**Kick-off: six-axis Stewart motion platform for test labs**

Our customers test antennas, camera gimbals and inertial sensors that will later ride on ships and vehicles. They need to shake and tilt them in the lab, on a six-legged Stewart platform with a flat test table.

**Use**
- Payload 200 kg, with its centre of mass up to 50 mm off the table's middle and 300 mm above it.
- Travel from mid-height, one axis at a time: ±180 mm in both level directions, ±125 mm vertically, ±20° roll and pitch, ±30° yaw.
- Vertical speed of 0.25 m/s at any height.
- Table 1,000 × 1,000 mm with at least 90 M10 fixing points on a 100 mm grid. Extra rows at the edge may be closer. Customers' fixtures use this pattern.

**Place**
- Dry indoor lab, 5 to 35 °C.
- Parked: at most 1,650 × 1,500 mm on the floor, table top no higher than 1,000 mm for loading.
- At most 230 kg, for the labs' 250 kg hoists. Two people must also be able to move it over a level floor, and it must then stay put. For severe tests it must fix to the floor with M16 anchors.

**Connections**
- 230 V single phase, 40 A, at most 5.5 kW.
- Poses arrive from a host computer by Ethernet. The payload needs 24 V and a CAN bus.

**Safety**
- The table must not sink when power fails, and no reference run may be needed afterwards with a payload aboard.
- Stops to EN 60204-1, category 1. A customer's guard or outside stop must be able to join the stop circuit.

**Business**
- 50 platforms a year.
- Works cost €18,000 each. Tooling for the whole product: €5,000.

Processes and suppliers are open.

The designer's answer:

## What the legs must do

The payload, table and upper joints weigh about 250 kg. Parked, each leg leans 36° from upright and carries 250 × 9.81 / 6 / 0.81 = 500 N. In the worst corner of the travel I estimate 1,320 N, still to be tested.

Feet lie 620 mm out and heads 350 mm out, in pairs 96 mm apart. The parked leg is 799 mm between joint centres. At mid-height, pitching the control side up by 20° asks most: one leg must reach 1,036 mm. A stroke of 250 mm gives 1,049 mm.

## Choosing the leg

| Choice | Alternative | Why it loses |
|---|---|---|
| Ball screw leg | Servo crank and pushrod | ±125 mm needs a crank of at least 125 mm: 1,320 N × 0.125 m = 165 N·m, so six large gearboxes. The screw needs 1.2 N·m at the motor |
| Motor in line | Motor beside the barrel, with a belt | The brake sits in the motor, so a broken belt would drop the leg. In line, the table still parks at 880 mm |
| 5 mm lead | 10 mm lead | Rated thrust halves to 1,350 N, with no reserve over 1,320 N |
| Own cylinder | Bought electric cylinder | Six finished cylinders work against the cost aim; profile, turned caps and a stock screw do the job |
| Universal joints | Ball joints | The head must roll up to 65°, and a ball joint would let the rod spin with the screw |

## Thrust, speed and holding

An 80-frame servo of 750 W gives 2.39 N·m. Through the screw that is 2.39 × 2π × 0.9 / 0.005 = 2,700 N; the drives are limited to twice this. At 3,000 rpm the leg moves at 250 mm/s. The drives slow it over the last 50 mm before either end; between these, the table rises at 282 to 299 mm/s.

Holding 1,320 N takes 1,320 × 0.005 / 2π = 1.05 N·m. Spring-applied brakes in this frame hold about 3 N·m. The absolute encoder counts the stroke's 50 turns without power, so nothing is homed.

A matched angular contact pair in the rear cap takes the screw's thrust. With the leg out, 292 mm of screw with a core of about 13 mm buckles near 34 kN. Four tie rods carry the thrust past the motor: 5,400 / 4 / 15.9 mm² = 85 MPa in their 4.5 mm reliefs.

The piston has no key, because the universal joints stop the rod from spinning. The leg's twist of up to 68° turns the nut on its screw and shifts the length by 68/360 × 5 = 0.9 mm, which the controller corrects.

## Joints that swing with little play

Each joint has a 20 mm shaft in two tapered roller bearings, back to back, with their play taken up by a lock nut. At the shoulder's 19.6 mm undercut, rated thrust gives 2,700 × 33.5 / 739 = 122 MPa. The drives' limit doubles this and the notch about doubles it again, to 490 MPa, so the shaft is tempered 42CrMo4, which yields near 750 MPa.

A 12 mm pin crosses the shaft's eye in needle cups. At the drive's limit it sees 2,700 × 11.9 / 169 = 190 MPa. The fork leaves 0.5 mm of end play. This lies square to the leg, so it adds no backlash to the stroke.

## Plates, floor and tipping

Table and base are 15 mm aluminium and weigh about 84 kg together. Steel of equal stiffness would be 10.4 mm thick and twice as heavy, which takes the platform to about 280 kg. The base has three lobes: a full disc of the same 740 mm radius would weigh 70 kg against about 44 kg.

The 100 mm grid alone leaves 70 holes once those over the three table seats are omitted. A further row along each edge brings it to 106.

Six locking castors, rated 150 kg each, share 395 kg when parked and loaded: about 66 kg each. The nearest tipping edge, with the wheels swivelled inward, is 433 mm from the middle. At full level travel from mid-height the payload's centre is at most 235 + 50 = 285 mm out. The controller knows the load and keeps the line of weight and inertia within 330 mm. For harder moves the castors come off, and M16 anchors pass through the six 20 mm holes above their pivots.

## Making 50 a year on €5,000 of tooling

One casting die would use up the tooling money, so pieces come from plate, bar, sheet and one extruded profile.

| Pieces | Material | Process | What it asks of the shape |
|---|---|---|---|
| Table | 6061-T6 | milled, tapped, anodised | blind dowel holes from below |
| Base | 6061-T6 | laser, bevelled, drilled, tapped, anodised | flat outline, holes square to it |
| Seats, hinge blocks and caps, coupling housings | 6061-T6 | milled | bores that widen toward one side |
| End caps, pistons | 6061-T6 | turned, milled | round features on one axis |
| Barrels | 6063-T6 | extruded, sawn, honed | switch slots in the profile |
| Pivot shafts | 42CrMo4 | turned, milled, ground | rounded undercut |
| Joint pins | C45 | turned, hardened, ground | relief before the thread |
| Rods | C45 | turned, ground, hard chromed | chrome within the 28 mm fit |
| Clevises | S355 | milled | straight slot |
| Foot plates, cable brackets | S355 | laser, brushed | flat |
| Tie rods | stainless 303 | turned, milled | hexagon at the free end |
| Cabinet, ducts | DC01, 1.5 mm | laser, brushed, bent, powder coated | straight folds |
| Chassis | 5052-H32, 8 mm | laser, brushed, tapped | flat |
| Buffers | TPU | sawn tube | plain rings |
| Motion board | FR4, four layers | etched, placed | fits 110 × 80 mm standoffs |

Bought: motors, drives, screws, couplings, bearings, seals, switchgear, castors and fasteners.

Left square, cut edges would hurt hands and chafe cables. Table and base have 1 mm bevels round both faces. The seats' edges are broken by 0.5 mm in milling, and skirts, lid, nameplates, the cabinet's other sheets, chassis, foot plates and cable brackets are brushed after the laser; a note on their drawings asks for it.

## Stopping on stored energy

The stop button and a socket for an outside stop open both channels of a safety relay. The drives ramp to a stand in 0.4 s; at 0.5 s the relay removes torque and mains, and the brakes are closed.

A mains failure starts the same ramp. The six joined DC links hold ½ × 8.16 mF × (310² − 120²) = 330 J, against an estimated 275 J for the hardest ramp. With capacitors 20% under their nominal value, a usual tolerance, only 267 J is left: larger links have to be specified, and the ramp tested at low mains. A buffer module carries the 24 V supply.

Each leg has 10 mm to a buffer beyond either end of its stroke, with a magnetic limit switch before it.

## Cables that follow six swinging legs

Motor, encoder and switch cables leave each leg on the cabinet side. A clamp on a bracket below the coupling housing takes their pull. They hang in a loop, then enter one duct per lobe through grommet blocks. The payload's 24 V and CAN cable leaves through a gland in the lid.

## Building and servicing

Hinges and cylinders are built on the bench, and the electrics on their chassis plate. Chassis, ducts, panels and lid go on the base, then the castors. Each leg drops onto dowels with its foot block and leans in a stand until the seats and table are on. The stand is needed again whenever a joint pin is drawn.

All three cables unplug at the leg. With the table parked, a plugged port in the barrel lies over the nut's grease nipple. Mains and 310 V lie beneath the lid, so six M5 socket screws hold it: knobs would let it be opened without a tool. Slack in its cables lets it be laid aside.

## Check against the brief

| Target | Verdict |
|---|---|
| 200 kg payload | To be tested; the estimated 1,320 N is half the rated thrust |
| Level travel ±180 mm | Met: ±214 and ±235 mm |
| Vertical ±125 mm | Met: 290 mm in all |
| Roll, pitch ±20°; yaw ±30° | Met: the worst pitch uses 237 of 250 mm stroke; yaw reaches ±35° |
| 0.25 m/s at any height | Missed near both ends, where the drives slow the legs; at least 0.282 m/s in the middle 170 mm. The stroke must grow to about 325 mm: 225 mm for the ±125 mm, and 50 mm at either end for slowing. This costs parked height and weight and widens the joints' swings, whose clearances have to be checked |
| Table, 90 fixing points | Met: 1,000 mm square, 106 points |
| Floor space, height | Met: at most 1,498 × 1,331 mm with brake pedals outward; 880 mm high. The longer stroke parks the table near 970 mm, to be checked once its length is fixed |
| 230 kg | About 195 kg by sum; to be weighed |
| Moving, staying put, M16 anchors | Moving and anchors provided. Staying put is missed on the castors while one leg's sudden halt can tip a tall load; the limits that prevent it have to be worked out and tested. Holding on the castors to be tested |
| 230 V, 40 A, 5.5 kW | Not shown: the sum passes by only 1% on power and 8% on current, with an assumed efficiency of 0.85 and power factor of 0.64. Both have to be tested at full load, and the board's cap lowered if they are worse. Rated, the legs take 6 × 750 W / 0.85 = 5.3 kW, and at the drives' limit they would take up to 2.3 times that, for under a second. The motion board therefore caps their combined shaft power at 2.0 kW, at the cost of acceleration. Their losses are 794 W at rated power and at most four times that at twice the torque; the 24 V supply takes up to 240 / 0.9 = 267 W. Together: 2,000 + 3,176 + 267 = 5,443 W, about 37 A at a power factor of 0.64. Lifting at 0.25 m/s needs only 250 × 9.81 × 0.25 / 0.9 = 681 W |
| Ethernet, 24 V, CAN | Provided by a socket and the payload's cable. Board, fan, lamp and payload share 0.8 A at 24 V; the buyer has yet to say what the payload draws |
| No sinking, no reference run | Provided; brakes to be tested |
| Category 1 stop, outside stop | Circuit provided; to be tested, once larger DC links are specified for the ramp after a mains failure |
| 5 to 35 °C | To be tested with the cabinet closed |
| €18,000 and €5,000 | Not costed; own cylinders, sheet cabinet and no castings serve them. Suppliers' quotes have to be summed before release |

Weak spots I must still close:
- A fault in one drive, or its quick stop at a limit switch, halts one leg without the common ramp and can jolt a tall load. The controller's 330 mm and, on castors, the legs' speed must come down until this jolt can't tip the platform; how far has to be worked out and tested, and more moves will need the anchors.
- With several legs on their buffers at once, the head joint pitches about 1.5° past its planned range. The fork then nominally clears the shaft's neck by under 0.2 mm, which its end play can use up, so the flats of the shaft's eye must reach further along the neck.
- The motion board's crystal track, at 23 mm, is long; the crystal must move closer to the microcontroller.

To the buyer: the model that follows has neither the longer stroke nor the tighter limits on castors yet. Both hold up its release: the limits for safety, and the stroke because it alters every leg.

design.py (build123d, millimetres) builds the pieces and their assembly, and ends with product, the parts list, where each made piece names the folder of its shop programs. Part 1 of 4:

FILE: design.py
"""Six-axis Stewart motion platform: six in-line electric cylinders between a three-lobed base and a square test table."""

import functools
import math

from build123d import *


# ---- Layout
CASTOR_H, PLATE_T, PLATE_EDGE = 85, 15, 1  # the last is the bevel round table and base
DECK = CASTOR_H + PLATE_T  # top of the base
TOP = 880  # top of the table, parked
FOOT_R, HEAD_R, PAIR = 620, 350, 96  # joint centres: radii, and their distance within a pair
HEAD_DROP = 80  # head centres under the table
HEAD_RISE = 20  # the head hinges' axes rise inward by this angle
STROKE, OVERRUN, LEAD = 250, 10, 5  # overrun to each buffer, and the ball screw's lead
LEAD_IN, CENTRE_HOLE = 0.5, 4
CLEAR = {3: 3.4, 4: 4.5, 5: 5.5, 6: 6.6, 8: 9, 10: 11}
COUNTERBORE = {6: (11, 6.5), 10: (17.5, 10.5)}
COUNTERSINK = {4: 9, 5: 11.2}
LOBES, SEATS = (0, 120, 240), (60, 180, 300)

# ---- Table and its seats
TABLE_W, TABLE_R, GRID, GRID_N, RIM_ROW, GRID_THREAD, GRID_MOUTH = 1000, 100, 100, 9, 450, 10, 11
SEAT_R, SEAT_PITCH, SEAT_THREAD = 300, (90, 80), 10
SEAT_FREE = (120, 85)  # no grid holes this far from a seat's middle
SEAT_W, SEAT_D, SEAT_THIN, SEAT_NOSE = 210, 110, 15.5, 38
SEAT_TAP, SEAT_DRILL = 18, 22
SEAT_DOWELS, TABLE_DOWEL_DEPTH = ((65, 0), (-65, 0)), 11  # two dowels locate each seat under the table: one in a blind hole, one in a blind slot that points at it

# ---- Base
LOBE_R, WAIST_R, HOLLOW_R, CORNER_R = 723, 428, 1000, 90
CASTOR_AT, CASTOR_PITCH, KINGPIN_HOLE, CASTOR_THREAD = (175, 627), (48, 76), 20, 8
WHEEL_D, WHEEL_W, TRAIL = 63, 24, 32
PEDAL_REACH, PEDAL_TREAD, PEDAL_W, PEDAL_T, PEDAL_DROP = 100, 30, 28, 2.5, 22  # swivelled outward, the brake's pedal stands 36 beyond the base's edge
CASTOR_TURNS = (160, 20, 180, 270, 270, 270)
SOLE_SINK = 0.4  # the cabinet's screws are countersunk this far into the underside, so that the base lies flat on the floor when it is anchored
SOLE_MOUTH = COUNTERSINK[5] + 2 * SOLE_SINK
EYE_AT, EYE_THREAD, EYE_TURNS = (128, 675), 8, (80, 60, 130, 135, 90, 110)

# ---- Hinge block, with two 32004 X tapered roller bearings back to back; the lock nut takes up their play, and is set to 0.2 N m of drag
AXIS_H, REACH = 35, 28  # the axis over the block's foot; the joint centre ahead of its face
BLOCK_W, BLOCK_L, BLOCK_H, BLOCK_BEVEL, FLANGE_W, FLANGE_T = 50, 64, 62, 6, 86, 12
BLOCK_PITCH, BLOCK_THREAD, DOWEL_D, DOWEL_L = (68, 44), 6, 6, 20
BLOCK_TAP, BLOCK_DRILL, DOWEL_DEPTH = 13, 15.5, 10  # in the seats
DOWEL_SEAT, DOWEL_FIT, DOWEL_SLOT = 5.98, 6.02, 7  # pressed into base and seat; block and table have one hole and one slot for each pair
HINGE_BEARING, CUP_W, CAGE_ROOM = (20, 42, 15), 12, 39  # bore, outside, width; the outer ring's width; the shoulder that clears the cage
HINGE_SEAL, SEAL_PRESS = (25, 32, 4), 0.2  # bore, outside, width
SPACER_L, OUTER_SPACER = 22, (41.9, 36)  # between the outer rings: length; outside, bore
FRONT_BEARING = HINGE_SEAL[2] + 0.5
FRONT_CUP = FRONT_BEARING + HINGE_BEARING[2] - CUP_W
REAR_BEARING = FRONT_BEARING + HINGE_BEARING[2] + SPACER_L
STACK = REAR_BEARING + HINGE_BEARING[2]
CAP_T, CAP_LOW, CAP_BEVEL, CAP_EDGE, CAP_PITCH, CAP_THREAD = 8, 31, 3, 1.5, 36, 4
CAP_SPIGOT, CAP_RIM, CAP_ROOM, CAP_FLOOR, CAP_TAP, CAP_DRILL = 41.9, 4, 34, 4, 10, 13
CAP_AT = BLOCK_L + 0.4  # the cap stands off the block, so that its spigot always clamps the outer rings
CAP_SPIGOT_L = CAP_AT - REAR_BEARING - CUP_W
EYE_R, EYE_NOSE, EYE_W, EYE_FLAT, NECK_D = 16, 15, 20, 21, HINGE_SEAL[0]
NEEDLE, NEEDLE_SEAT, NEEDLE_CUP = (12, 16, 10), 15.98, 16.02  # two HN 1210 side by side; their N6 seat, and a cup before pressing
THRUST_WASHER = (12.2, 24, 1.5)  # bore, outside, thickness; one is bonded to each flat of the eye
JOURNAL_D, JOURNAL_L, SLIDE_D = 20.01, 17, 19.98  # ground k6 for the front inner ring, and g6 for the rear one, which the lock nut moves
UNDERCUT_D, UNDERCUT_R = 19.6, 1  # rounds the loaded shoulder, as DIN 509 E
SHAFT_SEAT, SHAFT_END = REACH + FRONT_BEARING, REACH + STACK + 10.5
SHAFT_RELIEF = (18.4, REACH + STACK - 3, 2)  # diameter, start, width

# ---- Clevises and their pin
CLEVIS_W, CLEVIS_D, CLEVIS_H, CLEVIS_BASE = 44, 34, 38, 16
FORK_PLAY = 0.5  # end play of the eye with its bonded washers, along the pin and so square to the leg's thrust
FORK_GAP = EYE_W + 2 * THRUST_WASHER[2] + FORK_PLAY
CLEVIS_HEEL = (12, 4.5)  # height and depth of the rod clevis' bevels, which clear the hinge block at full tilt
CLEVIS_PITCH, CLEVIS_THREAD, CLEVIS_TAP, CLEVIS_DRILL = (32, 22), 5, 13, 16
PIN_D, PIN_HEAD, PIN_SHANK, PIN_L, PIN_THREAD = 11.99, (18, 4), 41.5, 57, (10, 1)
PIN_FLATS, PIN_SOCKET, PIN_PILOT = 6.1, 4.5, (6.2, 6.5)  # a socket for a 6 key holds the pin while its nut is turned: across flats, depth; the drill and its depth
PIN_RELIEF = (8.4, PIN_SHANK, 2)  # its locking nut gets 6 N m only, so that the fork keeps its play

# ---- Cylinder: stations along the leg, from the foot centre
FOOT_PLATE_T = 5
MOTOR_AT, MOTOR_L, MOTOR_W, MOTOR_FLANGE = 205, 158, 80, 10
MOTOR_PCD, MOTOR_PILOT, MOTOR_SHAFT = 90, (70, 3), (19, 35)  # 80 servo frame
CASE_L, MOTOR_BEARINGS = 128, ((20, 47, 14), (12, 32, 10))  # 6204 and 6201
STATOR, STACK_SPAN = (70, 41, 9), (-26, -71)  # outside, bore, winding head; the stack's ends below the flange
BRAKE_DISC, ENCODER = (56, -90, -95), (45, 9, 18)  # diameter and faces; outside, bore, height
POWER_SOCKET, ENCODER_SOCKET = (12, 172, 17), (-14, 64, 12)  # across, station, thread
HOUSING_L, REAR_CAP_T, BARREL_L, FRONT_CAP_T = 72, 25, 406, 21
REAR_CAP_AT = MOTOR_AT + HOUSING_L
BARREL_AT = REAR_CAP_AT + REAR_CAP_T
FRONT_CAP_AT = BARREL_AT + BARREL_L
BEVEL, BARREL_W = 4, 64
BORE, BARREL_PITCH, BARREL_THREAD, BARREL_TAP, BARREL_MOUTH = 50, 46.5, 6, 20, 1  # ISO 15552 size 50, the bore honed to H8
SLOT_PITCH, SLOT_MOUTH, SLOT_LIP, SLOT_W, SLOT_DEPTH = 22, 4.4, 1.5, 6.6, 5.5  # T-slots for cylinder switches
SLOT_FACES = (90, 180, 270)  # all but the outer face; on both sides the slots run on through the front cap as half-round grooves
FLUTE_PITCH, FLUTE_W, FLUTE_DEPTH = 40, 1.6, 0.5
BREATHER_AT, BREATHER_THREAD = 20, 5
TIE_D, TIE_THREAD, TIE_STUD, TIE_TAP, TIE_DRILL = 10, 6, 22, 14, 17
TIE_HEX = (9, 6)  # across flats and length, at the free end, where a socket goes on before the foot plate does
TIE_AT = CLEVIS_H + FOOT_PLATE_T
TIE_L = MOTOR_AT - MOTOR_FLANGE - TIE_AT
TIE_PITCH = MOTOR_PCD / math.sqrt(2)
TIE_RELIEF = (4.5, TIE_L, 2)
HOUSING_BORE, HOUSING_RECESS, HOUSING_SINK, HOUSING_TAP, HOUSING_DRILL = 48, 4, 50, 15, 18
KEY_SLOT, KEY_SLOT_PITCH, KEY_SLOT_AT = (38, 6), 27, 233  # two slots in the housing's face toward the cabinet let a key reach the motor hub's clamp screw
COUPLING_D, HUB_L, JAW_GAP, COUPLING_AT = 40, 17, 16, 223
SCREW_BEARING, BEARING_SEAT = (12, 32, 10), 31.98  # a matched 7201 pair, back to back, pressed into the warmed cap's N7 seat
BEARINGS_AT = 11  # in the rear cap
SHOULDER = BEARINGS_AT + 2 * SCREW_BEARING[2]
CAP_FIT, REAR_PILOT, REAR_SPIGOT, FRONT_SPIGOT = 49.9, (47.96, 3), 14, 20
CAP_BLANK = 90  # the bar from which the square is milled
SEAL_GROOVE, SEAL_AT, O_RING = (46.8, 2.65), 5, (46, 2)
RETAINER_THREAD, RETAINER_L, RETAINER_NOSE, RETAINER_BORE, RETAINER_HOLES = (40, 1.5), 9, (31.6, 4), 26, (3, 32, 4)
RETAINER_RELIEF = (40.5, 7, 3)
REAR_BUFFER, FRONT_BUFFER, BUFFER_SEAT = (28, 18, 16), (40, 30, 12), 2  # outside, bore, length; 95 Shore A, and the rear one gives 9 before the nut's screws land
SCREW_D, SCREW_END, SCREW_TIP, GUIDE_D, GUIDE_L = 16, 10, 655, 19.6, 10
SCREW_KEY, KEYWAY_W, KEYWAY_DEPTH = (3, 12), 2.97, 1.8  # DIN 6885 A 3 x 3 x 12 in a P9 keyway
NUT_D, NUT_L, NUT_FLANGE, NUT_PCD, NUT_THREAD, NUT_TAP, NUT_DRILL = 28, 42, (48, 10), 38, 5, 12, 15  # SFU 1605
NUT_ANGLES, SPARE_ANGLES = (45, 135, 225, 315), (90, 270)  # four of the flange's six holes are used
NUT_PILOT = NUT_D - 0.02  # the nut's ground body, which centres it in the piston's H7 bore
NUT_AT = BARREL_AT + REAR_SPIGOT - BUFFER_SEAT + REAR_BUFFER[2] + OVERRUN
NIPPLE, NIPPLE_ANGLE, NIPPLE_TOP, GREASE_WAY = (6, 5.5), 247.5, 23.6, 2.5  # a flush nipple in the rim of the nut's flange
GREASE_AT, GREASE_THREAD = NUT_AT + NUT_FLANGE[1] / 2 - BARREL_AT, 8  # the barrel's plugged port lies over that nipple when the table is parked
PISTON_AT = NUT_AT + NUT_FLANGE[1]
PISTON_D, PISTON_L, PISTON_ROOM, PISTON_WEB, PISTON_PILOT = 49, 68, (NUT_D, 34), 40, 8
PISTON_RELIEF = (26.5, PISTON_WEB, 3)
VENT_W, VENT_FLOOR = 10, 21.5  # a slot under the wear rings lets the air pass the piston
WEAR_RING, WEAR_RINGS_AT, MAGNET = (46.9, 49.9, 10), (5, 37), (40, 48, 16)  # bore, outside, width
ROD_SIZE, ROD_BORE, ROD_L = 28, 20, 354
ROD_D = ROD_SIZE - 0.07  # as ground; its chrome brings it to 27.97, f7
ROD_THREAD, ROD_THREAD_L, PLUG_THREAD, PLUG_L = (26, 1.5), 21, (22, 1.5), 20
ROD_RELIEF, PLUG_RELIEF = (23.8, ROD_THREAD_L - 3, 3), (22.4, ROD_L - PLUG_L - 4, 3)
ROD_AT = PISTON_AT + PISTON_WEB
COLLAR_D, COLLAR_T, COLLAR_FLATS, STUD_THREAD, STUD_L, JAM_NUT_T = 27.8, 8, 24, (16, 1.5), 25, 8
ROD_END_RELIEFS = ((19.8, -3, 3), (13.8, COLLAR_T, 2))
BUSH, BUSH_PRESS, ROD_GAP = (28.1, 32, 30), 0.08, 29  # bore, outside, length; pressed in, the bore closes to 28.05
WIPER, WIPER_PRESS, WIPER_LIP, WIPER_RIM = (28, 36, 5), 0.2, 26.9, (33.5, 1.5)  # it snaps into a groove behind the cap's rim (bore, width)
# Switch and magnet are matched: a switch answers beside the magnet only, not to the weaker field beyond its ends. It is clamped where it opens 1.5 past the working stroke, and holds to 17, further than the drive can press a buffer
SWITCH_L, SWITCH_ON, SWITCH_WINDOW = 28, 1.5, MAGNET[2] - 1
SWITCH_PAST = SWITCH_ON + SWITCH_WINDOW / 2
SLOT_COVER_AT, SLOT_COVER_L = 370, 282  # keeps the far switch's lead in its slot
# On the housing's face toward the cabinet: the junction into which both switches plug, and under it a bracket that reaches down between the motor's plugs with a clamp for the leg's three cables
JUNCTION_AT, JUNCTION_SIZE, JUNCTION_SCREWS = 262, (34, 24, 14), 22
CABLE_BRACKET_T, CABLE_BRACKET_WEB = 5, 23
JUNCTION_LEVEL = -MOTOR_W / 2 - CABLE_BRACKET_T - JUNCTION_SIZE[2] / 2
CLAMP_AT, CLAMP_SIZE, CLAMP_SCREWS, CLAMP_LEVEL = 135, (52, 12, 21), 42, 13
CLAMP_WAYS = {"motor": POWER_SOCKET[0], "encoder": ENCODER_SOCKET[0], "switches": -4}
MOUNT_THREAD, MOUNT_TAP, MOUNT_DRILL, SWITCH_PLUG = 4, 7.5, 9, (8, 6, 10, 22)  # the M8 plug's thread and its length, its body and its length

# ---- Cabinet: distances of its faces from the middle, and heights over the base
SHEET, BEND_R, BEND_K = 1.5, 1.5, 0.38
FRONT, SIDE, CORNER, REAR = 324, 351, 362, 338
FACES = {270: FRONT, 330: CORNER, 30: SIDE, 90: REAR, 150: SIDE, 210: CORNER}
WALLS, SKIRTS = (270, 30, 150), (330, 90, 210)
SKIRT_H, WALL_H, CABINET_H, SKIRT_LEAN, WALL_LEAN = 76, 160, 265, 27, 45
WALL_SLOPE = (CABINET_H - WALL_H) / math.cos(math.radians(WALL_LEAN))
SEAM = 3  # a wall's edge inside its neighbour's face
SOLE_W, SOLE_HOLES, LEDGE_W, TAB_W = 26, (-140, 0, 140), 36, 26
SKIRT_SCREW, EAR_W, EAR_TIP, EAR_SCREW, EAR_SLIT = (16, 28), 46, 28, 38, (14, 75, 1.5)
EAR_DROP = 2.15  # the ear's screw below the middle of the slope
CLINCH = {3: (4.2, 6.3, 1.5), 4: (5.4, 7.9, 2), 5: (6.4, 8.7, 2)}  # shank, body, height
LOOSE = {3: 4, 4: 5.5, 5: 7}  # clearance holes where folded pieces meet
TAPPING_D, TAPPING_PILOT = 2.9, 2.3  # sheet-metal screws
LID_SCREW_IN, LID_LAND, LID_VENT_D, LID_VENT_PITCH = 20, 60, 5, 14
REDUCER_HEAD = (58, 3)  # the black disc in the lid's middle
# It heads an M50 reducer, which a lock nut draws onto the lid; from below, an M16 gland is screwed into it and clamps the payload's cable
LID_HOLE, REDUCER_THREAD, REDUCER_L, REDUCER_NUT, GLAND_THREAD, GLAND_STUD, GLAND_L = 50.5, (50, 1.5), 12, (60, 7), (16, 1.5), 8, 25
LID_VENT = {270: 135, 330: 185, 30: 156, 90: 185, 150: 156, 210: 185}
FAN_UP, FAN_PITCH, FAN_T, FAN_VENT_D, FAN_RINGS = 102, 105, 25, 4.5, range(16, 65, 8)
# In the rear skirt, beside the duct: the socket for an outside stop or guard, and the plug that bridges it while none is used
STOP_SOCKET_AT, STOP_SOCKET_H, STOP_SOCKET_DEPTH, BRIDGE_PLUG = (-100, 38), 10, 22, (12, 8, 16, 24)  # the M12 plug's thread and its length, its body and its length
FRONT_NAME, SIDE_NAME, NAME_T, NAME_EDGE = (310, 86, 83), (255, 85, 58), 2, 7  # width, height, height of the middle
# On the control slope: to the right of its middle, and down from its top edge
START_AT, STOP_AT, INLET_AT, NET_AT, BREAKER_AT = (25, 52), (95, 52), (25, 118), (95, 118), (-68, 77)
BUTTON_HOLE, BREAKER_WINDOW, BREAKER_PITCH = 22.3, (73, 46), (102, 20)
INLET_D, INLET_H, INLET_PITCH, INLET_EAR, INLET_FLANGE = 36, 16, 44, 13, 2.5  # a flange with two ears, and a sprung flap hinged at the top
FLAP_T, FLAP_HINGE = 3, (22, 14, 5)  # the hinge: over its lugs, between them, across
INLET_HOLE, INLET_DEPTH, INLET_MOUTH, INLET_PINS = 32, 28, 29, (4, 14)  # a size 32 shell: three 4 mm pins on a 14 circle carry 50 A and take 6 mm2
INLET_SCREWS = [(side * INLET_PITCH / 2, 0) for side in (1, -1)]
LEGEND, LEGENDS_AT = (42, 16, 0.8), ((-68, 14), (25, 14), (95, 14), (25, 86))
BRACKET_W, BRACKET_SPAN, BRACKET_DEPTH, BRACKET_FOOT = 35, 78, 48, 21  # 35 wide as a DIN rail
DUCT_W, DUCT_H, DUCT_L, DUCT_END, DUCT_LAP, DUCT_SCREWS, DUCT_DROP = 60, 58, 146, 482, 18, (-32, 61), 11
DUCT_FEET, ENTRY_T, ENTRY_IN = (-50, 50), 8, 4.5  # a grommet block shuts each end of a duct, up to its cover
LANES, LANE_H = {"motor": (7, 5), "encoder": (6, 14), "switches": (5, 22)}, 14  # each cable's diameter and place in the duct
LOOP_AT = 44  # the slack of a leg's cables hangs beside the duct, and curls round a point this far from its middle
LOOP_HANG = {"motor": (16, 40), "encoder": (46, 70), "switches": (40, 50)}  # where each comes down: behind the duct's mouth, and over the base

# ---- Chassis and what it carries
CHASSIS_T, CHASSIS_W, CHASSIS_L, CHASSIS_Y, CHASSIS_PITCH = 8, 460, 420, 20, (440, 340)
SHELF = DECK + CHASSIS_T
DRIVE_SIZE, DRIVE_Y, DRIVE_SCREWS = (50, 150, 156), 130, 164
DRIVE_X = (35, -35, -175, -105, 105, 175)
DRIVE_PORTS = {
    "motor": (0, 63), "encoder": (-11, 42), "switches": (11, 42), "STO in": (-11, 21), "STO out": (11, 21), "bus in": (-11, 0), "bus out": (11, 0),
    "logic in": (-11, -21), "logic out": (11, -21), "brake in": (-11, -42), "brake out": (11, -42), "link in": (-16, -63), "mains": (0, -63), "link out": (16, -63),
}
RAIL_AT, RAIL_L, RAIL_SCREWS = (0, -45), 456, 440
# Each unit on the rail: its place, its size, and its terminals along one edge
CONTACTOR = (45, 85, 101)
RAIL_UNITS = {
    "Power supply-1": (-192, (40, 125, 117), 3), "Buffer module-1": (-136, (63, 125, 115), 4), "Supply fuse-1": (-97, (8, 60, 47), 1), "Contactor-1": (-67, CONTACTOR, 4), "Contactor-2": (-20, CONTACTOR, 4),
    "Safety relay-1": (28, (45, 99, 114), 6), "Terminal strip-1": (96, (84, 60, 47), 12), "Earth terminals-1": (155, (32, 60, 47), 4), "Desk terminals-1": (192, (40, 60, 47), 8),
}
FILTER_AT, FILTER_SIZE, FILTER_SCREWS = (-110, -152), (100, 60, 45), 114
BOARD_AT, BOARD_SIZE, BOARD_PITCH, BOARD_LIFT = (135, -140), (120, 90, 1.6), (110, 80), 8
BOARD_PORTS = {"supply": (-40, 37), "ready": (-22, 37), "fan": (-4, 37), "stop": (14, 37), "bus": (36, 37), "payload": (-30, -37), "net": (30, -34)}
JACK_PEGS, HEADER_H = (3.25, 11.43), 7
EARTH_AT, EARTH_THREAD, EARTH_STUD_L, PANEL_STUD_L, LUG_T, LUG_L, LUG_D, LUG_TURNS = (10, -150), 5, 20, 10, 0.8, 19, 5, (270, 90)
# The earth points of the walls (behind their nameplates), the skirts, the lid and the base. The studs are self-clinching; their heads, sunk flush into the bare sheet before it is coated, aren't drawn
WALL_EARTH, SKIRT_EARTH, LID_EARTH, BASE_EARTH = (-60, 58), (80, 36), (195, -112), (90, -225)

# ---- What lies on the lid and on the table
PAYLOAD_PLUG_AT, PAYLOAD_PLUG_WAY, PAYLOAD_PLUG = (-40, -122), 253, (28, 78)
COIL_AT, COIL_R, COIL_TURNS, COIL_D = (8, 32), (92, 128), 5, 8
BREADBOARD, BREADBOARD_AT, BREADBOARD_TURN, BREADBOARD_PITCH = (275, 140, 10), (-75, -80), -42, 25
WRAP_T = 1
WRAP = [
    (-331, 6), (-266, -61), (-254, -36), (-222, -46), (-188, -103), (-91, -187), (-7, -260), (77, -345), (108, -368), (118, -403), (128, -356), (168, -286),
    (199, -241), (216, -196), (251, -185), (282, -155), (224, -92), (147, -44), (83, 11), (73, 46), (28, 97), (-85, 127), (-127, 104), (-186, 138), (-256, 83),
]


# ---------------------------------------------------------------- Patterns and sections
def sin(angle):
    return math.sin(math.radians(angle))


def cos(angle):
    return math.cos(math.radians(angle))


def tan(angle):
    return math.tan(math.radians(angle))


def turned(point, angle):
    return (point[0] * cos(angle) - point[1] * sin(angle), point[0] * sin(angle) + point[1] * cos(angle))


def corners(w, h=None, about=(0, 0)):
    return [(about[0] + x * w / 2, about[1] + y * (h or w) / 2) for x, y in ((1, 1), (-1, 1), (-1, -1), (1, -1))]


def on_lobes(points):
    return [turned((side * x, y), lobe) for lobe in LOBES for side in (1, -1) for x, y in points]


def chamfered(points):
    """A chain of corners; a third number on a corner is its chamfer."""
    out = []
    for k, (x, y, *size) in enumerate(points):
        if not size:
            out.append((x, y))
            continue
        for near in (points[k - 1], points[(k + 1) % len(points)]):
            far = math.dist((x, y), near[:2])
            out.append((x + (near[0] - x) * size[0] / far, y + (near[1] - y) * size[0] / far))
    return out


def bevelled_square(w):
    return chamfered([(*p, BEVEL) for p in corners(w)])


def outline(points, plane=Plane.XY):
    with BuildSketch(plane) as sketch:
        with BuildLine():
            Polyline(*points, close=True)
        make_face()
    return sketch.sketch


def by_radius(rows):
    return chamfered([(d / 2, *rest) for d, *rest in rows])


def section(rows):
    """The half section of a round piece, from rows of diameter, height and chamfer."""
    return outline(by_radius(rows), Plane.XZ)


def ring_rows(bore, outside, length, edge=LEAD_IN):
    return [(bore, 0, edge), (outside, 0, edge), (outside, length, edge), (bore, length, edge)]


def groove(root, start, width, mouth):
    return section([(root, start), (mouth, start), (mouth, start + width), (root, start + width)])


def blind(d, depth, drill=None, drill_depth=None, point=140):
    """A blind hole down from z = 0: its thread or reamed length, the drilled rest and the drill's point."""
    drill, drill_depth = drill or d, drill_depth or depth
    steps = [(d, -depth), (drill, -depth)] if drill != d else []
    with BuildPart() as hole:
        revolve(section([(0, 0), (d, 0), *steps, (drill, -drill_depth), (0, -drill_depth - drill / 2 / tan(point / 2))]), Axis.Z)
    return hole.part


def lead_in(d, size=LEAD_IN):
    """The chamfer of a bore's mouth at z = 0."""
    with BuildPart() as cone:
        revolve(section([(0, 0), (d + 2 * size, 0), (d, -size), (0, -size)]), Axis.Z)
    return cone.part


def centre_hole():
    """For the tailstock, down from z = 0"""
    with BuildPart() as cone:
        revolve(section([(0, 0), (CENTRE_HOLE, 0), (0, -CENTRE_HOLE / 2 / tan(30))]), Axis.Z)
    return cone.part


UP = (Align.CENTER, Align.CENTER, Align.MIN)
DOWN = (Align.CENTER, Align.CENTER, Align.MAX)
FLIP = Rot(180, 0, 0)

SEAT_HOLES = [(x * SEAT_PITCH[0], y * SEAT_PITCH[1] / 2) for y in (-1, 1) for x in (-1, 0, 1)]
CHASSIS_FEET = corners(*CHASSIS_PITCH, (0, CHASSIS_Y))
TABLE_SCREWS, TABLE_DOWELS, TABLE_SLOTS = [[turned((x, SEAT_R + y), seat) for seat in SEATS for x, y in holes] for holes in (SEAT_HOLES, SEAT_DOWELS[:1], SEAT_DOWELS[1:])]
GRID_LINES = [GRID * (k - GRID_N // 2) for k in range(GRID_N)]
TABLE_HOLES = [
    (x, y)
    for y in (-RIM_ROW, *GRID_LINES, RIM_ROW)
    for x in (-RIM_ROW, *GRID_LINES, RIM_ROW)
    if min(abs(x), abs(y)) < RIM_ROW and not any(abs((p := turned((x, y), -seat))[0]) < SEAT_FREE[0] and abs(p[1] - SEAT_R) < SEAT_FREE[1] for seat in SEATS)
]
BLOCK_HOLES = corners(*BLOCK_PITCH, about=(0, BLOCK_L / 2))
BLOCK_DOWELS = [(x * BLOCK_PITCH[0] / 2, BLOCK_L / 2) for x in (1, -1)]
DUCT_MID = DUCT_END - DUCT_L / 2
BLOCK_SHOULDERS = [(BLOCK_W / 2, BLOCK_H, BLOCK_BEVEL), (-BLOCK_W / 2, BLOCK_H, BLOCK_BEVEL)]
CAP_OUTLINE = chamfered([(-BLOCK_W / 2, -CAP_LOW, CAP_BEVEL), (BLOCK_W / 2, -CAP_LOW, CAP_BEVEL), *[(x, z - AXIS_H, c) for x, z, c in BLOCK_SHOULDERS]])


# ---------------------------------------------------------------- Table and base
def dowel_slot():
    """A blind slot along x, down from z = 0, with its lead-in."""
    with BuildPart() as slot:
        with BuildSketch():
            SlotOverall(DOWEL_SLOT, DOWEL_FIT)
        extrude(amount=-TABLE_DOWEL_DEPTH)
        with BuildSketch():
            SlotOverall(DOWEL_SLOT + 2 * LEAD_IN, DOWEL_FIT + 2 * LEAD_IN)
        extrude(amount=-LEAD_IN, taper=45)
    return slot.part


def rims(plate):
    """The outer edges of a plate's two faces."""
    return [edge for k in (0, -1) for edge in plate.faces().sort_by(Axis.Z)[k].outer_wire().edges()]


def make_table():
    with BuildPart() as table:
        with BuildSketch():
            RectangleRounded(TABLE_W, TABLE_W, TABLE_R)
        extrude(amount=-PLATE_T)
        chamfer(rims(table), PLATE_EDGE)
        with Locations(*TABLE_HOLES):
            CounterSinkHole(GRID_THREAD / 2, GRID_MOUTH / 2, 2 * PLATE_T, 90)
        with Locations(*[Pos(x, y, -PLATE_T) * FLIP for x, y in TABLE_DOWELS]):
            add(blind(DOWEL_FIT, TABLE_DOWEL_DEPTH, point=118), mode=Mode.SUBTRACT)
            add(lead_in(DOWEL_FIT), mode=Mode.SUBTRACT)
        with Locations(*[Pos(x, y, -PLATE_T) * Rot(0, 0, seat) * FLIP for (x, y), seat in zip(TABLE_SLOTS, SEATS)]):
            add(dowel_slot(), mode=Mode.SUBTRACT)
        with Locations(*TABLE_SCREWS):
            CounterBoreHole(CLEAR[SEAT_THREAD] / 2, COUNTERBORE[SEAT_THREAD][0] / 2, COUNTERBORE[SEAT_THREAD][1])
    return table.part


def seat_face():
    """The seat's slope, with its origin under the front edge of the hinge blocks; the seat's top is z = 0."""
    return Plane(Pos(0, HEAD_R - SEAT_R, -HEAD_DROP) * Rot(180 - HEAD_RISE, 0, 0) * Pos(0, REACH, -AXIS_H))


def seat_profile():
    start = seat_face().origin
    at_depth = lambda depth: (start.Y - (-depth - start.Z) / tan(HEAD_RISE), -depth)
    return [(-SEAT_D / 2, 0), (-SEAT_D / 2, -SEAT_THIN), at_depth(SEAT_THIN), at_depth(SEAT_NOSE), (SEAT_D / 2, -SEAT_NOSE), (SEAT_D / 2, 0)]


def in_pairs(points):
    return [(x + side * PAIR / 2, y) for side in (1, -1) for x, y in points]


def make_table_seat():
    dowel_hole = blind(DOWEL_SEAT, DOWEL_DEPTH, 5.8, DOWEL_DEPTH + 2)
    with BuildPart() as seat:
        extrude(outline(seat_profile(), Plane.YZ), SEAT_W / 2, both=True)
        with Locations(*SEAT_HOLES):
            add(blind(SEAT_THREAD, SEAT_TAP, 8.5, SEAT_DRILL), mode=Mode.SUBTRACT)
        with Locations(*SEAT_DOWELS):
            add(dowel_hole, mode=Mode.SUBTRACT)
        with Locations(seat_face()):
            with Locations(*in_pairs(BLOCK_HOLES)):
                add(blind(BLOCK_THREAD, BLOCK_TAP, 5, BLOCK_DRILL), mode=Mode.SUBTRACT)
            with Locations(*in_pairs(BLOCK_DOWELS)):
                add(dowel_hole, mode=Mode.SUBTRACT)
    return seat.part


def base_edge():
    """The outline as corners (x, y, radius of the arc that ends there); a hollow arc is negative, a line 0."""
    hollow = turned((0, WAIST_R + HOLLOW_R), -60)
    y = LOBE_R - CORNER_R
    x = hollow[0] - math.sqrt((HOLLOW_R + CORNER_R) ** 2 - (hollow[1] - y) ** 2)
    touch = [a + (b - a) * CORNER_R / (HOLLOW_R + CORNER_R) for a, b in zip((x, y), hollow)]
    lobe = [(*touch, -HOLLOW_R), (x, LOBE_R, CORNER_R), (-x, LOBE_R, 0), (-touch[0], touch[1], CORNER_R)]
    return [(*turned(p, angle), p[2]) for angle in LOBES for p in lobe]


def base_holes():
    """Every hole of the base by its kind and diameter."""
    on_blocks = lambda points: on_lobes([(PAIR / 2 + x, FOOT_R + REACH + y) for x, y in points])
    soles = [(face_frame(f) * Pos(u, -SOLE_W / 2 - SHEET, 0)).position for f in WALLS for u in SOLE_HOLES]
    return {
        ("plain", KINGPIN_HOLE): on_lobes([CASTOR_AT]),
        ("countersunk", CLEAR[5]): [(p.X, p.Y) for p in soles],
        ("tapped", CASTOR_THREAD): on_lobes([*corners(*CASTOR_PITCH, about=CASTOR_AT), EYE_AT]),
        ("tapped", BLOCK_THREAD): on_blocks(BLOCK_HOLES),
        ("tapped", 5): [*CHASSIS_FEET, BASE_EARTH, *[turned((0, DUCT_MID + y), lobe) for lobe in LOBES for y in DUCT_FEET]],
        ("reamed", DOWEL_SEAT): on_blocks(BLOCK_DOWELS),
    }


def make_base():
    edge = base_edge()
    with BuildPart() as base:
        with BuildSketch():
            with BuildLine():
                for start, (x, y, radius) in zip([edge[-1], *edge], edge):
                    RadiusArc(start[:2], (x, y), -radius) if radius else Line(start[:2], (x, y))
            make_face()
            for (_, d), places in base_holes().items():
                with Locations(*places):
                    Circle(d / 2, mode=Mode.SUBTRACT)
        extrude(amount=-PLATE_T)
        chamfer(rims(base), PLATE_EDGE)
        with Locations(*[Pos(x, y, -PLATE_T) * FLIP for x, y in base_holes()["countersunk", CLEAR[5]]]):
            CounterSinkHole(CLEAR[5] / 2, SOLE_MOUTH / 2, PLATE_T, 90)
    return base.part


# ---------------------------------------------------------------- Universal joints
def make_hinge_block():
    half = [(FLANGE_W / 2, 0), (FLANGE_W / 2, FLANGE_T), (BLOCK_W / 2, FLANGE_T)]
    back = Plane((0, BLOCK_L, AXIS_H), x_dir=(-1, 0, 0), z_dir=(0, 1, 0))
    with BuildPart() as block:
        extrude(outline(chamfered([*half, *BLOCK_SHOULDERS, *[(-x, z) for x, z in half[::-1]]]), Plane.XZ), BLOCK_L, dir=(0, 1, 0))
        with Locations(back):
            CounterBoreHole(HINGE_SEAL[1] / 2, CAGE_ROOM / 2, BLOCK_L - HINGE_SEAL[2])
            Hole(HINGE_BEARING[1] / 2, BLOCK_L - FRONT_CUP)
            add(lead_in(HINGE_BEARING[1]), mode=Mode.SUBTRACT)
            with Locations((0, 0, HINGE_SEAL[2] - BLOCK_L)):
                add(lead_in(HINGE_SEAL[1]), mode=Mode.SUBTRACT)
            with Locations(*corners(CAP_PITCH)):
                add(blind(CAP_THREAD, CAP_TAP, 3.3, CAP_DRILL), mode=Mode.SUBTRACT)
        with Locations(*[(x, y, FLANGE_T) for x, y in BLOCK_HOLES]):
            CounterBoreHole(CLEAR[BLOCK_THREAD] / 2, COUNTERBORE[BLOCK_THREAD][0] / 2, COUNTERBORE[BLOCK_THREAD][1])
        with BuildSketch():
            with Locations(BLOCK_DOWELS[0]):
                Circle(DOWEL_FIT / 2)
            with Locations(BLOCK_DOWELS[1]):
                SlotOverall(DOWEL_SLOT, DOWEL_FIT)
        extrude(amount=FLANGE_T, mode=Mode.SUBTRACT)
    return block.part


def make_hinge_cap():
    with BuildPart() as cap:
        extrude(outline(CAP_OUTLINE), CAP_T)
        chamfer(cap.edges().group_by(Axis.Z)[-1], CAP_EDGE)
        revolve(section([(0, 0), (CAP_SPIGOT, 0), (CAP_SPIGOT, -CAP_SPIGOT_L, 0.3), (0, -CAP_SPIGOT_L)]), Axis.Z)
        with Locations((0, 0, -CAP_SPIGOT_L)):
            Cylinder(CAGE_ROOM / 2, CAP_RIM, align=UP, mode=Mode.SUBTRACT)
            Cylinder(CAP_ROOM / 2, CAP_FLOOR + CAP_SPIGOT_L, align=UP, mode=Mode.SUBTRACT)
        with Locations(*[(x, y, CAP_T) for x, y in corners(CAP_PITCH)]):
            CounterSinkHole(CLEAR[CAP_THREAD] / 2, COUNTERSINK[CAP_THREAD] / 2, counter_sink_angle=90)
    return cap.part


def make_outer_spacer():
    with BuildPart() as spacer:
        revolve(section(ring_rows(*OUTER_SPACER[::-1], SPACER_L, 0.3)), Axis.Z)
    return spacer.part


NECK_AT = math.sqrt(EYE_R**2 - (NECK_D / 2) ** 2)
JOURNAL_END = SHAFT_SEAT + JOURNAL_L
UNDERCUT_MID = (UNDERCUT_D / 2 + UNDERCUT_R, SHAFT_SEAT + UNDERCUT_R)
UNDERCUT_END = UNDERCUT_MID[1] + math.sqrt(UNDERCUT_R**2 - (UNDERCUT_MID[0] - JOURNAL_D / 2) ** 2)
COLLAR_ROWS = [(NECK_D, NECK_AT), (NECK_D, SHAFT_SEAT, LEAD_IN), (2 * UNDERCUT_MID[0], SHAFT_SEAT)]
SHAFT_ROWS = [
    (JOURNAL_D, UNDERCUT_END), (JOURNAL_D, JOURNAL_END), (SLIDE_D, JOURNAL_END), (SLIDE_D, SHAFT_RELIEF[1]),
    (HINGE_BEARING[0], SHAFT_RELIEF[1] + 1), (HINGE_BEARING[0], SHAFT_END, 1), (0, SHAFT_END),
]


def make_pivot_shaft():
    nose = math.sqrt(EYE_R**2 - EYE_NOSE**2)
    with BuildPart() as shaft:
        with BuildSketch(Plane.XZ):
            with BuildLine():
                ThreePointArc((nose, -EYE_NOSE), (EYE_R, 0), (NECK_D / 2, NECK_AT))
                Polyline(*by_radius(COLLAR_ROWS))
                ThreePointArc((UNDERCUT_MID[0], SHAFT_SEAT), (UNDERCUT_D / 2, UNDERCUT_MID[1]), (JOURNAL_D / 2, UNDERCUT_END))
                Polyline(*by_radius(SHAFT_ROWS), (0, -EYE_NOSE), (nose, -EYE_NOSE))
            make_face()
        revolve(axis=Axis.Z)
        revolve(groove(*SHAFT_RELIEF, NECK_D), Axis.Z, mode=Mode.SUBTRACT)
        with Locations(*[(x * (EYE_W + EYE_R) / 2, 0, EYE_FLAT) for x in (1, -1)]):
            Box(EYE_R, 2 * EYE_R, EYE_FLAT + EYE_R, align=DOWN, mode=Mode.SUBTRACT)
        Cylinder(NEEDLE_SEAT / 2, EYE_W, rotation=(0, 90, 0), mode=Mode.SUBTRACT)
        with Locations(Plane.YZ.offset(EYE_W / 2)):
            add(lead_in(NEEDLE_SEAT), mode=Mode.SUBTRACT)
        with Locations((0, 0, SHAFT_END)):
            add(centre_hole(), mode=Mode.SUBTRACT)
    return shaft.part


PIN_ROWS = [(0, -PIN_HEAD[1]), (PIN_HEAD[0], -PIN_HEAD[1], 1), (PIN_HEAD[0], 0), (PIN_D, 0, 0.3), (PIN_D, PIN_SHANK, LEAD_IN), (PIN_THREAD[0], PIN_SHANK), (PIN_THREAD[0], PIN_L, 0.8), (0, PIN_L)]


def make_joint_pin():
    with BuildPart() as pin:
        revolve(section(PIN_ROWS), Axis.Z)
        revolve(groove(*PIN_RELIEF, PIN_D), Axis.Z, mode=Mode.SUBTRACT)
        with Locations((0, 0, PIN_L)):
            add(centre_hole(), mode=Mode.SUBTRACT)
        with Locations(Pos(0, 0, -PIN_HEAD[1]) * FLIP):
            add(blind(*PIN_PILOT), mode=Mode.SUBTRACT)
        with BuildSketch(Plane.XY.offset(-PIN_HEAD[1])):
            RegularPolygon(PIN_FLATS / 2, 6, major_radius=False)
        extrude(amount=PIN_SOCKET, mode=Mode.SUBTRACT)
    return pin.part


def clevis_blank():
    with BuildPart() as clevis:
        with BuildSketch(Plane.YZ):
            Rectangle(CLEVIS_D, CLEVIS_H, align=(Align.CENTER, Align.MIN))
            with Locations((0, CLEVIS_H)):
                Circle(CLEVIS_D / 2)
                Circle(NEEDLE[0] / 2, mode=Mode.SUBTRACT)
        extrude(amount=CLEVIS_W / 2, both=True)
        with Locations((0, 0, CLEVIS_BASE)):
            Box(FORK_GAP, CLEVIS_D, CLEVIS_H + CLEVIS_D, align=UP, mode=Mode.SUBTRACT)
        with Locations(*[Plane((x * CLEVIS_W / 2, 0, CLEVIS_H), z_dir=(x, 0, 0)) for x in (1, -1)]):
            add(lead_in(NEEDLE[0]), mode=Mode.SUBTRACT)
    return clevis.part


def make_foot_clevis():
    with BuildPart() as clevis:
        add(clevis_blank())
        with Locations(*[Pos(x, y) * FLIP for x, y in corners(*CLEVIS_PITCH)]):
            add(blind(CLEVIS_THREAD, CLEVIS_TAP, 4.2, CLEVIS_DRILL), mode=Mode.SUBTRACT)
    return clevis.part


def make_rod_clevis():
    with BuildPart() as clevis:
        add(clevis_blank())
        for y in (CLEVIS_D / 2, -CLEVIS_D / 2):
            heel = [(y, 0), (y, CLEVIS_HEEL[0]), (y - math.copysign(CLEVIS_HEEL[1], y), 0)]
            extrude(outline(heel, Plane.YZ), CLEVIS_W / 2, both=True, mode=Mode.SUBTRACT)
        Cylinder(STUD_THREAD[0] / 2, CLEVIS_BASE, align=UP, mode=Mode.SUBTRACT)
    return clevis.part


# ---------------------------------------------------------------- Electric cylinder
def make_foot_plate():
    with BuildPart() as plate:
        extrude(outline(bevelled_square(MOTOR_W)), FOOT_PLATE_T)
        with Locations(*corners(TIE_PITCH)):
            Hole(CLEAR[TIE_THREAD] / 2)
        with Locations(*[(x, y, FOOT_PLATE_T) for x, y in corners(*CLEVIS_PITCH)]):
            CounterSinkHole(CLEAR[CLEVIS_THREAD] / 2, COUNTERSINK[CLEVIS_THREAD] / 2, counter_sink_angle=90)
    return plate.part


TIE_ROWS = [(0, 0), (TIE_D, 0), (TIE_D, TIE_L), (TIE_THREAD, TIE_L), (TIE_THREAD, TIE_L + TIE_STUD, 0.8), (0, TIE_L + TIE_STUD)]


def make_tie_rod():
    with BuildPart() as rod:
        revolve(section(TIE_ROWS), Axis.Z)
        revolve(groove(*TIE_RELIEF, TIE_D), Axis.Z, mode=Mode.SUBTRACT)
        with Locations(FLIP):
            add(blind(TIE_THREAD, TIE_TAP, 5, TIE_DRILL), mode=Mode.SUBTRACT)
        with BuildSketch():
            Circle(TIE_D)
            RegularPolygon(TIE_HEX[0] / 2, 6, major_radius=False, mode=Mode.SUBTRACT)
        extrude(amount=TIE_HEX[1], mode=Mode.SUBTRACT)
    return rod.part


CLAMP_HOLES, JUNCTION_HOLES = [[(side * pitch / 2, 0) for side in (1, -1)] for pitch in (CLAMP_SCREWS, JUNCTION_SCREWS)]
MOUNT_HOLES = [(x, -MOTOR_W / 2, JUNCTION_AT - MOTOR_AT) for x, _ in JUNCTION_HOLES]
KEY_SLOTS = [(side * KEY_SLOT_PITCH / 2, KEY_SLOT_AT - MOTOR_AT) for side in (1, -1)]
INWARD = Rot(90, 0, 0)  # on a leg's face toward the cabinet: x across, y along the leg, z off the face


def make_coupling_housing():
    with BuildPart() as housing:
        extrude(outline(bevelled_square(MOTOR_W)), HOUSING_L)
        with Locations(FLIP):
            CounterBoreHole(HOUSING_BORE / 2, (MOTOR_PILOT[0] + 0.02) / 2, HOUSING_RECESS)
            add(lead_in(MOTOR_PILOT[0] + 0.02), mode=Mode.SUBTRACT)
            with Locations(*corners(BARREL_PITCH)):
                CounterBoreHole(CLEAR[BARREL_THREAD] / 2, COUNTERBORE[BARREL_THREAD][0] / 2, HOUSING_SINK)
            with Locations(*corners(TIE_PITCH)):
                add(blind(TIE_THREAD, HOUSING_TAP, 5, HOUSING_DRILL), mode=Mode.SUBTRACT)
        with Locations((0, 0, HOUSING_L)):
            add(lead_in(HOUSING_BORE), mode=Mode.SUBTRACT)
        with Locations(*[Pos(*at) * INWARD for at in MOUNT_HOLES]):
            add(blind(MOUNT_THREAD, MOUNT_TAP, 3.3, MOUNT_DRILL), mode=Mode.SUBTRACT)
        with BuildSketch(Plane.XZ):
            with Locations(*KEY_SLOTS):
                SlotOverall(*KEY_SLOT, rotation=90)
        extrude(amount=MOTOR_W / 2, mode=Mode.SUBTRACT)
    return housing.part


REAR_CAP_L = REAR_CAP_T + REAR_SPIGOT
RETAINER_END = sum(RETAINER_RELIEF[1:])
REAR_CAP_OUT = [(REAR_PILOT[0], -REAR_PILOT[1], LEAD_IN), (REAR_PILOT[0], 0), (CAP_BLANK, 0), (CAP_BLANK, REAR_CAP_T), (CAP_FIT, REAR_CAP_T), (CAP_FIT, REAR_CAP_L, 1)]
REAR_CAP_IN = [
    (RETAINER_THREAD[0], -REAR_PILOT[1]), (RETAINER_THREAD[0], RETAINER_END), (BEARING_SEAT, RETAINER_END, LEAD_IN), (BEARING_SEAT, SHOULDER),
    (RETAINER_BORE, SHOULDER), (RETAINER_BORE, SHOULDER + 1), (REAR_BUFFER[1], SHOULDER + 1), (REAR_BUFFER[1], REAR_CAP_L - BUFFER_SEAT),
    (REAR_BUFFER[0] + 0.2, REAR_CAP_L - BUFFER_SEAT), (REAR_BUFFER[0] + 0.2, REAR_CAP_L),
]
REAR_SEAL = (SEAL_GROOVE[0], REAR_CAP_T + SEAL_AT, SEAL_GROOVE[1])


def make_rear_cap():
    with BuildPart() as cap:
        revolve(section(REAR_CAP_OUT + REAR_CAP_IN[::-1]), Axis.Z)
        revolve(groove(*REAR_SEAL, BORE), Axis.Z, mode=Mode.SUBTRACT)
        revolve(groove(*RETAINER_RELIEF, RETAINER_THREAD[0]), Axis.Z, mode=Mode.SUBTRACT)
        extrude(outline(bevelled_square(BARREL_W)), REAR_CAP_L, both=True, mode=Mode.INTERSECT)
        with Locations(*corners(BARREL_PITCH)):
            Hole(CLEAR[BARREL_THREAD] / 2)
    return cap.part


RETAINER_H = RETAINER_L + RETAINER_NOSE[1]
RETAINER_ROWS = [(RETAINER_BORE, 0), (RETAINER_THREAD[0], 0, 1), (RETAINER_THREAD[0], RETAINER_L, 1), (RETAINER_NOSE[0], RETAINER_L), (RETAINER_NOSE[0], RETAINER_H, 0.3), (RETAINER_BORE, RETAINER_H)]


def make_bearing_retainer():
    d, circle, depth = RETAINER_HOLES
    with BuildPart() as retainer:
        revolve(section(RETAINER_ROWS), Axis.Z)
        with Locations(FLIP):
            with PolarLocations(circle / 2, 2):  # for a pin spanner
                add(blind(d, depth), mode=Mode.SUBTRACT)
    return retainer.part

def barrel_outline():
    """The profile: a bevelled square with two switch slots in each of three faces, and two fine flutes in the outer one."""
    out, face = [], BARREL_W / 2
    slot = [(SLOT_MOUTH / 2, 0), (SLOT_MOUTH / 2, SLOT_LIP), (SLOT_W / 2, SLOT_LIP), (SLOT_W / 2, SLOT_DEPTH)]
    slot += [(-x, depth) for x, depth in slot[::-1]]
    flute = [(FLUTE_W / 2, 0), (0, FLUTE_DEPTH), (-FLUTE_W / 2, 0)]
    for angle, pitch, shape in ((0, FLUTE_PITCH, flute), *[(angle, SLOT_PITCH, slot) for angle in SLOT_FACES]):
        slots = [(at + x, face - depth) for at in (pitch / 2, -pitch / 2) for x, depth in shape]
        out += [turned(p, angle) for p in [(face - BEVEL, face), *slots, (BEVEL - face, face)]]
    return out


BARREL_PORTS = ((BREATHER_AT, BREATHER_THREAD), (GREASE_AT, GREASE_THREAD))


def make_barrel():
    with BuildPart() as barrel:
        extrude(outline(barrel_outline()), BARREL_L)
        Hole(BORE / 2)
        with Locations(FLIP, Pos(0, 0, BARREL_L)):
            add(lead_in(BORE, BARREL_MOUTH), mode=Mode.SUBTRACT)
        with Locations(*corners(BARREL_PITCH)):
            Hole((BARREL_THREAD - 1) / 2)
        with Locations(*[(x, y, z) for x, y in corners(BARREL_PITCH) for z in (0, BARREL_L - BARREL_TAP)]):
            Cylinder(BARREL_THREAD / 2, BARREL_TAP, align=UP, mode=Mode.SUBTRACT)
        for z, d in BARREL_PORTS:
            with Locations(Pos(0, 0, z) * INWARD):
                Cylinder(d / 2, BARREL_W / 2, align=UP, mode=Mode.SUBTRACT)
    return barrel.part


BUSH_AT = BUFFER_SEAT - FRONT_SPIGOT
WIPER_AT = FRONT_CAP_T - WIPER_RIM[1] - WIPER[2]
FRONT_CAP_OUT = [(CAP_FIT, -FRONT_SPIGOT, 1), (CAP_FIT, 0), (CAP_BLANK, 0), (CAP_BLANK, FRONT_CAP_T)]
FRONT_CAP_IN = [
    (FRONT_BUFFER[0] + 0.2, -FRONT_SPIGOT), (FRONT_BUFFER[0] + 0.2, BUSH_AT), (BUSH[1], BUSH_AT, LEAD_IN), (BUSH[1], BUSH_AT + BUSH[2]),
    (ROD_GAP, BUSH_AT + BUSH[2]), (ROD_GAP, WIPER_AT), (WIPER_RIM[0], WIPER_AT), (WIPER_RIM[0], FRONT_CAP_T, LEAD_IN),
]
CAP_GROOVES = corners(BARREL_W, SLOT_PITCH)
FRONT_SEAL, WIPER_GROOVE = (SEAL_GROOVE[0], -SEAL_AT - SEAL_GROOVE[1], SEAL_GROOVE[1]), (WIPER[1], WIPER_AT, WIPER[2])


def make_front_cap():
    with BuildPart() as cap:
        revolve(section(FRONT_CAP_OUT + FRONT_CAP_IN[::-1]), Axis.Z)
        revolve(groove(*FRONT_SEAL, BORE), Axis.Z, mode=Mode.SUBTRACT)
        revolve(groove(*WIPER_GROOVE, ROD_GAP), Axis.Z, mode=Mode.SUBTRACT)
        extrude(outline(bevelled_square(BARREL_W)), FRONT_SPIGOT + FRONT_CAP_T, both=True, mode=Mode.INTERSECT)
        with Locations(*[(x, y, FRONT_CAP_T) for x, y in corners(BARREL_PITCH)]):
            CounterBoreHole(CLEAR[BARREL_THREAD] / 2, COUNTERBORE[BARREL_THREAD][0] / 2, COUNTERBORE[BARREL_THREAD][1])
        with Locations(*CAP_GROOVES):
            Hole(SLOT_MOUTH / 2)
    return cap.part


def make_buffer(outside, bore, length):
    with BuildPart() as buffer:
        with BuildSketch():
            Circle(outside / 2)
            Circle(bore / 2, mode=Mode.SUBTRACT)
        extrude(amount=length)
    return buffer.part


def make_rear_buffer():
    return make_buffer(*REAR_BUFFER)


def make_front_buffer():
    return make_buffer(*FRONT_BUFFER)


MAGNET_AT = PISTON_L - MAGNET[2] - 1
PISTON_OUT = [(PISTON_D, 0, LEAD_IN), (PISTON_D, MAGNET_AT, LEAD_IN), (MAGNET[0] - 0.1, MAGNET_AT), (MAGNET[0] - 0.1, PISTON_L, LEAD_IN)]
PISTON_IN = [
    (PISTON_ROOM[0], 0, LEAD_IN), PISTON_ROOM, (ROD_BORE, PISTON_ROOM[1]), (ROD_BORE, PISTON_WEB), (ROD_THREAD[0], PISTON_WEB),
    (ROD_THREAD[0], PISTON_L - PISTON_PILOT), (ROD_SIZE, PISTON_L - PISTON_PILOT), (ROD_SIZE, PISTON_L, LEAD_IN),
]
NUT_HOLES = [turned((NUT_PCD / 2, 0), angle) for angle in NUT_ANGLES]


def make_piston():
    with BuildPart() as piston:
        revolve(section(PISTON_OUT + PISTON_IN[::-1]), Axis.Z)
        for z in WEAR_RINGS_AT:
            revolve(groove(WEAR_RING[0], z, WEAR_RING[2], BORE), Axis.Z, mode=Mode.SUBTRACT)
        revolve(groove(*PISTON_RELIEF, ROD_THREAD[0]), Axis.Z, mode=Mode.SUBTRACT)
        with Locations((-VENT_FLOOR, 0, 0)):
            Box(PISTON_D, VENT_W, PISTON_L, align=(Align.MAX, Align.CENTER, Align.MIN), mode=Mode.SUBTRACT)
        with Locations(*[Pos(x, y) * FLIP for x, y in NUT_HOLES]):
            add(blind(NUT_THREAD, NUT_TAP, 4.2, NUT_DRILL), mode=Mode.SUBTRACT)
    return piston.part


ROD_OUT = [(ROD_THREAD[0], 0, 1), (ROD_THREAD[0], ROD_THREAD_L), (ROD_D, ROD_THREAD_L, LEAD_IN), (ROD_D, ROD_L, LEAD_IN)]
ROD_IN = [(ROD_BORE, 0, LEAD_IN), (ROD_BORE, PLUG_RELIEF[1]), (PLUG_THREAD[0], PLUG_RELIEF[1]), (PLUG_THREAD[0], ROD_L)]


def make_rod():
    with BuildPart() as rod:
        revolve(section(ROD_OUT + ROD_IN[::-1]), Axis.Z)
        revolve(groove(*ROD_RELIEF, ROD_D), Axis.Z, mode=Mode.SUBTRACT)
        revolve(groove(*PLUG_RELIEF, PLUG_THREAD[0]), Axis.Z, mode=Mode.SUBTRACT)
    return rod.part


ROD_END_ROWS = [(0, -PLUG_L), (PLUG_THREAD[0], -PLUG_L, 1), (PLUG_THREAD[0], 0), (COLLAR_D, 0), (COLLAR_D, COLLAR_T, LEAD_IN), (STUD_THREAD[0], COLLAR_T), (STUD_THREAD[0], COLLAR_T + STUD_L, 1), (0, COLLAR_T + STUD_L)]


def make_rod_end():
    with BuildPart() as end:
        revolve(section(ROD_END_ROWS), Axis.Z)
        for relief in ROD_END_RELIEFS:
            revolve(groove(*relief, COLLAR_D), Axis.Z, mode=Mode.SUBTRACT)
        Box(COLLAR_FLATS, 2 * COLLAR_D, 4 * STUD_L, mode=Mode.INTERSECT)
    return end.part


def make_tip_guide():
    with BuildPart() as guide:
        revolve(section(ring_rows(SCREW_END + 0.1, GUIDE_D, GUIDE_L)), Axis.Z)
    return guide.part


# ---------------------------------------------------------------- Sheet metal
def leaf(edge, holes=(), taps=(), windows=(), folds=()):
    """One flat face of a folded piece, drawn anticlockwise to its sharp corners. A fold is (from, to, angle, leaf); that leaf's origin is the fold's middle, and its y points away."""
    return {"edge": edge, "holes": holes, "taps": taps, "windows": windows, "folds": folds}


def flange(half, width, splay=0, **features):
    return leaf([(-half, 0), (half, 0), (half + splay, width), (-half - splay, width)], **features)


def trimmed(edge, point, way):
    """The part of a convex outline that lies behind a line."""
    out, over = [], lambda p: (p[0] - point[0]) * way[0] + (p[1] - point[1]) * way[1]
    for a, b in zip(edge, [*edge[1:], edge[0]]):
        if over(a) <= 0:
            out.append(a)
        if over(a) * over(b) < 0:
            out.append(tuple(p + (q - p) * over(a) / (over(a) - over(b)) for p, q in zip(a, b)))
    return out


def laid_out(face, t, place, flat=Location(), set_back=0):
    """The leaves and bends of a folded piece, each with its place in the piece and in the blank."""
    edge = trimmed(face["edge"], (0, set_back), (0, -1)) if set_back else face["edge"]
    folds, leaves, bends, radius = [], [], [], max(BEND_R, t)
    for start, end, angle, child in face["folds"]:
        fold = Pos((start[0] + end[0]) / 2, (start[1] + end[1]) / 2) * Rot(0, 0, math.degrees(math.atan2(start[1] - end[1], start[0] - end[0])))
        back = (radius + t * (angle > 0)) * tan(abs(angle) / 2)
        edge = trimmed(edge, tuple((fold * Pos(0, -back)).position)[:2], tuple(Plane(fold).y_dir)[:2])
        folds.append((fold, back, angle, child))
    for fold, back, angle, child in folds:
        allowance = math.radians(abs(angle)) * (radius + BEND_K * t)
        more, further = laid_out(child, t, place * fold * Rot(angle, 0, 0), flat * fold * Pos(0, allowance - 2 * back), back)
        own = [p.X for p in (Plane(fold).to_local_coords(Vector(*q)) for q in edge) if abs(p.Y + back) < 1e-6]
        other = [x for x, y in more[0]["edge"] if abs(y - back) < 1e-6]
        span = (max(min(own), min(other)), min(max(own), max(other)))
        leaves += more
        bends += [*further, {"place": place * fold * Pos(0, -back), "flat": flat * fold * Pos(0, -back), "span": span, "angle": angle, "radius": radius, "allowance": allowance}]
    return [{**face, "edge": edge, "place": place, "flat": flat}, *leaves], bends


def folded(face, t, place):
    leaves, bends = laid_out(face, t, place)
    with BuildPart() as piece:
        for one in leaves:
            with BuildSketch(mode=Mode.PRIVATE) as blank:
                Polygon(*one["edge"], align=None)
                for window in one["windows"]:
                    Polygon(*window, align=None, mode=Mode.SUBTRACT)
            holes = [Wire.make_circle(d / 2, Plane((x, y, 0))) for x, y, d in (*one["holes"], *one["taps"])]
            pierced = Face(blank.face().outer_wire(), blank.face().inner_wires() + holes)
            extrude(one["place"] * pierced, t, Plane(one["place"]).z_dir, clean=False)
        for bend in bends:
            at, (left, right), up = Plane(bend["place"]), bend["span"], bend["angle"] > 0
            axis = Axis(at.from_local_coords((0, 0, t + bend["radius"] if up else -bend["radius"])), at.x_dir * (1 if up else -1))
            revolve(outline([(left, 0), (right, 0), (right, t), (left, t)], Plane(at.origin, at.x_dir, -at.y_dir)), axis, abs(bend["angle"]))
    return piece.part


def sized(points, d):
    return [(x, y, d) for x, y in points]


def reach(face, z=0):
    """How far a face of the cabinet lies from the middle at a height."""
    knee, lean = (WALL_H, WALL_LEAN) if face % 360 in WALLS else (SKIRT_H, SKIRT_LEAN)
    return FACES[face % 360] - max(z - knee, 0) * tan(lean)


def half_width(face, z=0, own=0, others=0):
    """Half a face's width at a height, with the face itself or its two neighbours moved outward."""
    return ((reach(face - 60, z) + reach(face + 60, z)) / 2 + others - (reach(face, z) + own) / 2) / sin(60)


def face_shift(face):
    return (reach(face - 60) - reach(face + 60)) / 2 / sin(60)


def face_frame(face):
    """The middle of a face's lower edge, with y outward."""
    return Rot(0, 0, face - 90) * Pos(face_shift(face), reach(face), DECK)


UPRIGHT = Plane.XZ.location
WALL_TO_SLOPE = UPRIGHT * Pos(0, WALL_H) * Rot(WALL_LEAN, 0, 0)
SKIRT_TO_SLOPE = UPRIGHT * Pos(0, SKIRT_H) * Rot(SKIRT_LEAN, 0, 0)
EAR_OUT = SHEET / cos(WALL_LEAN)
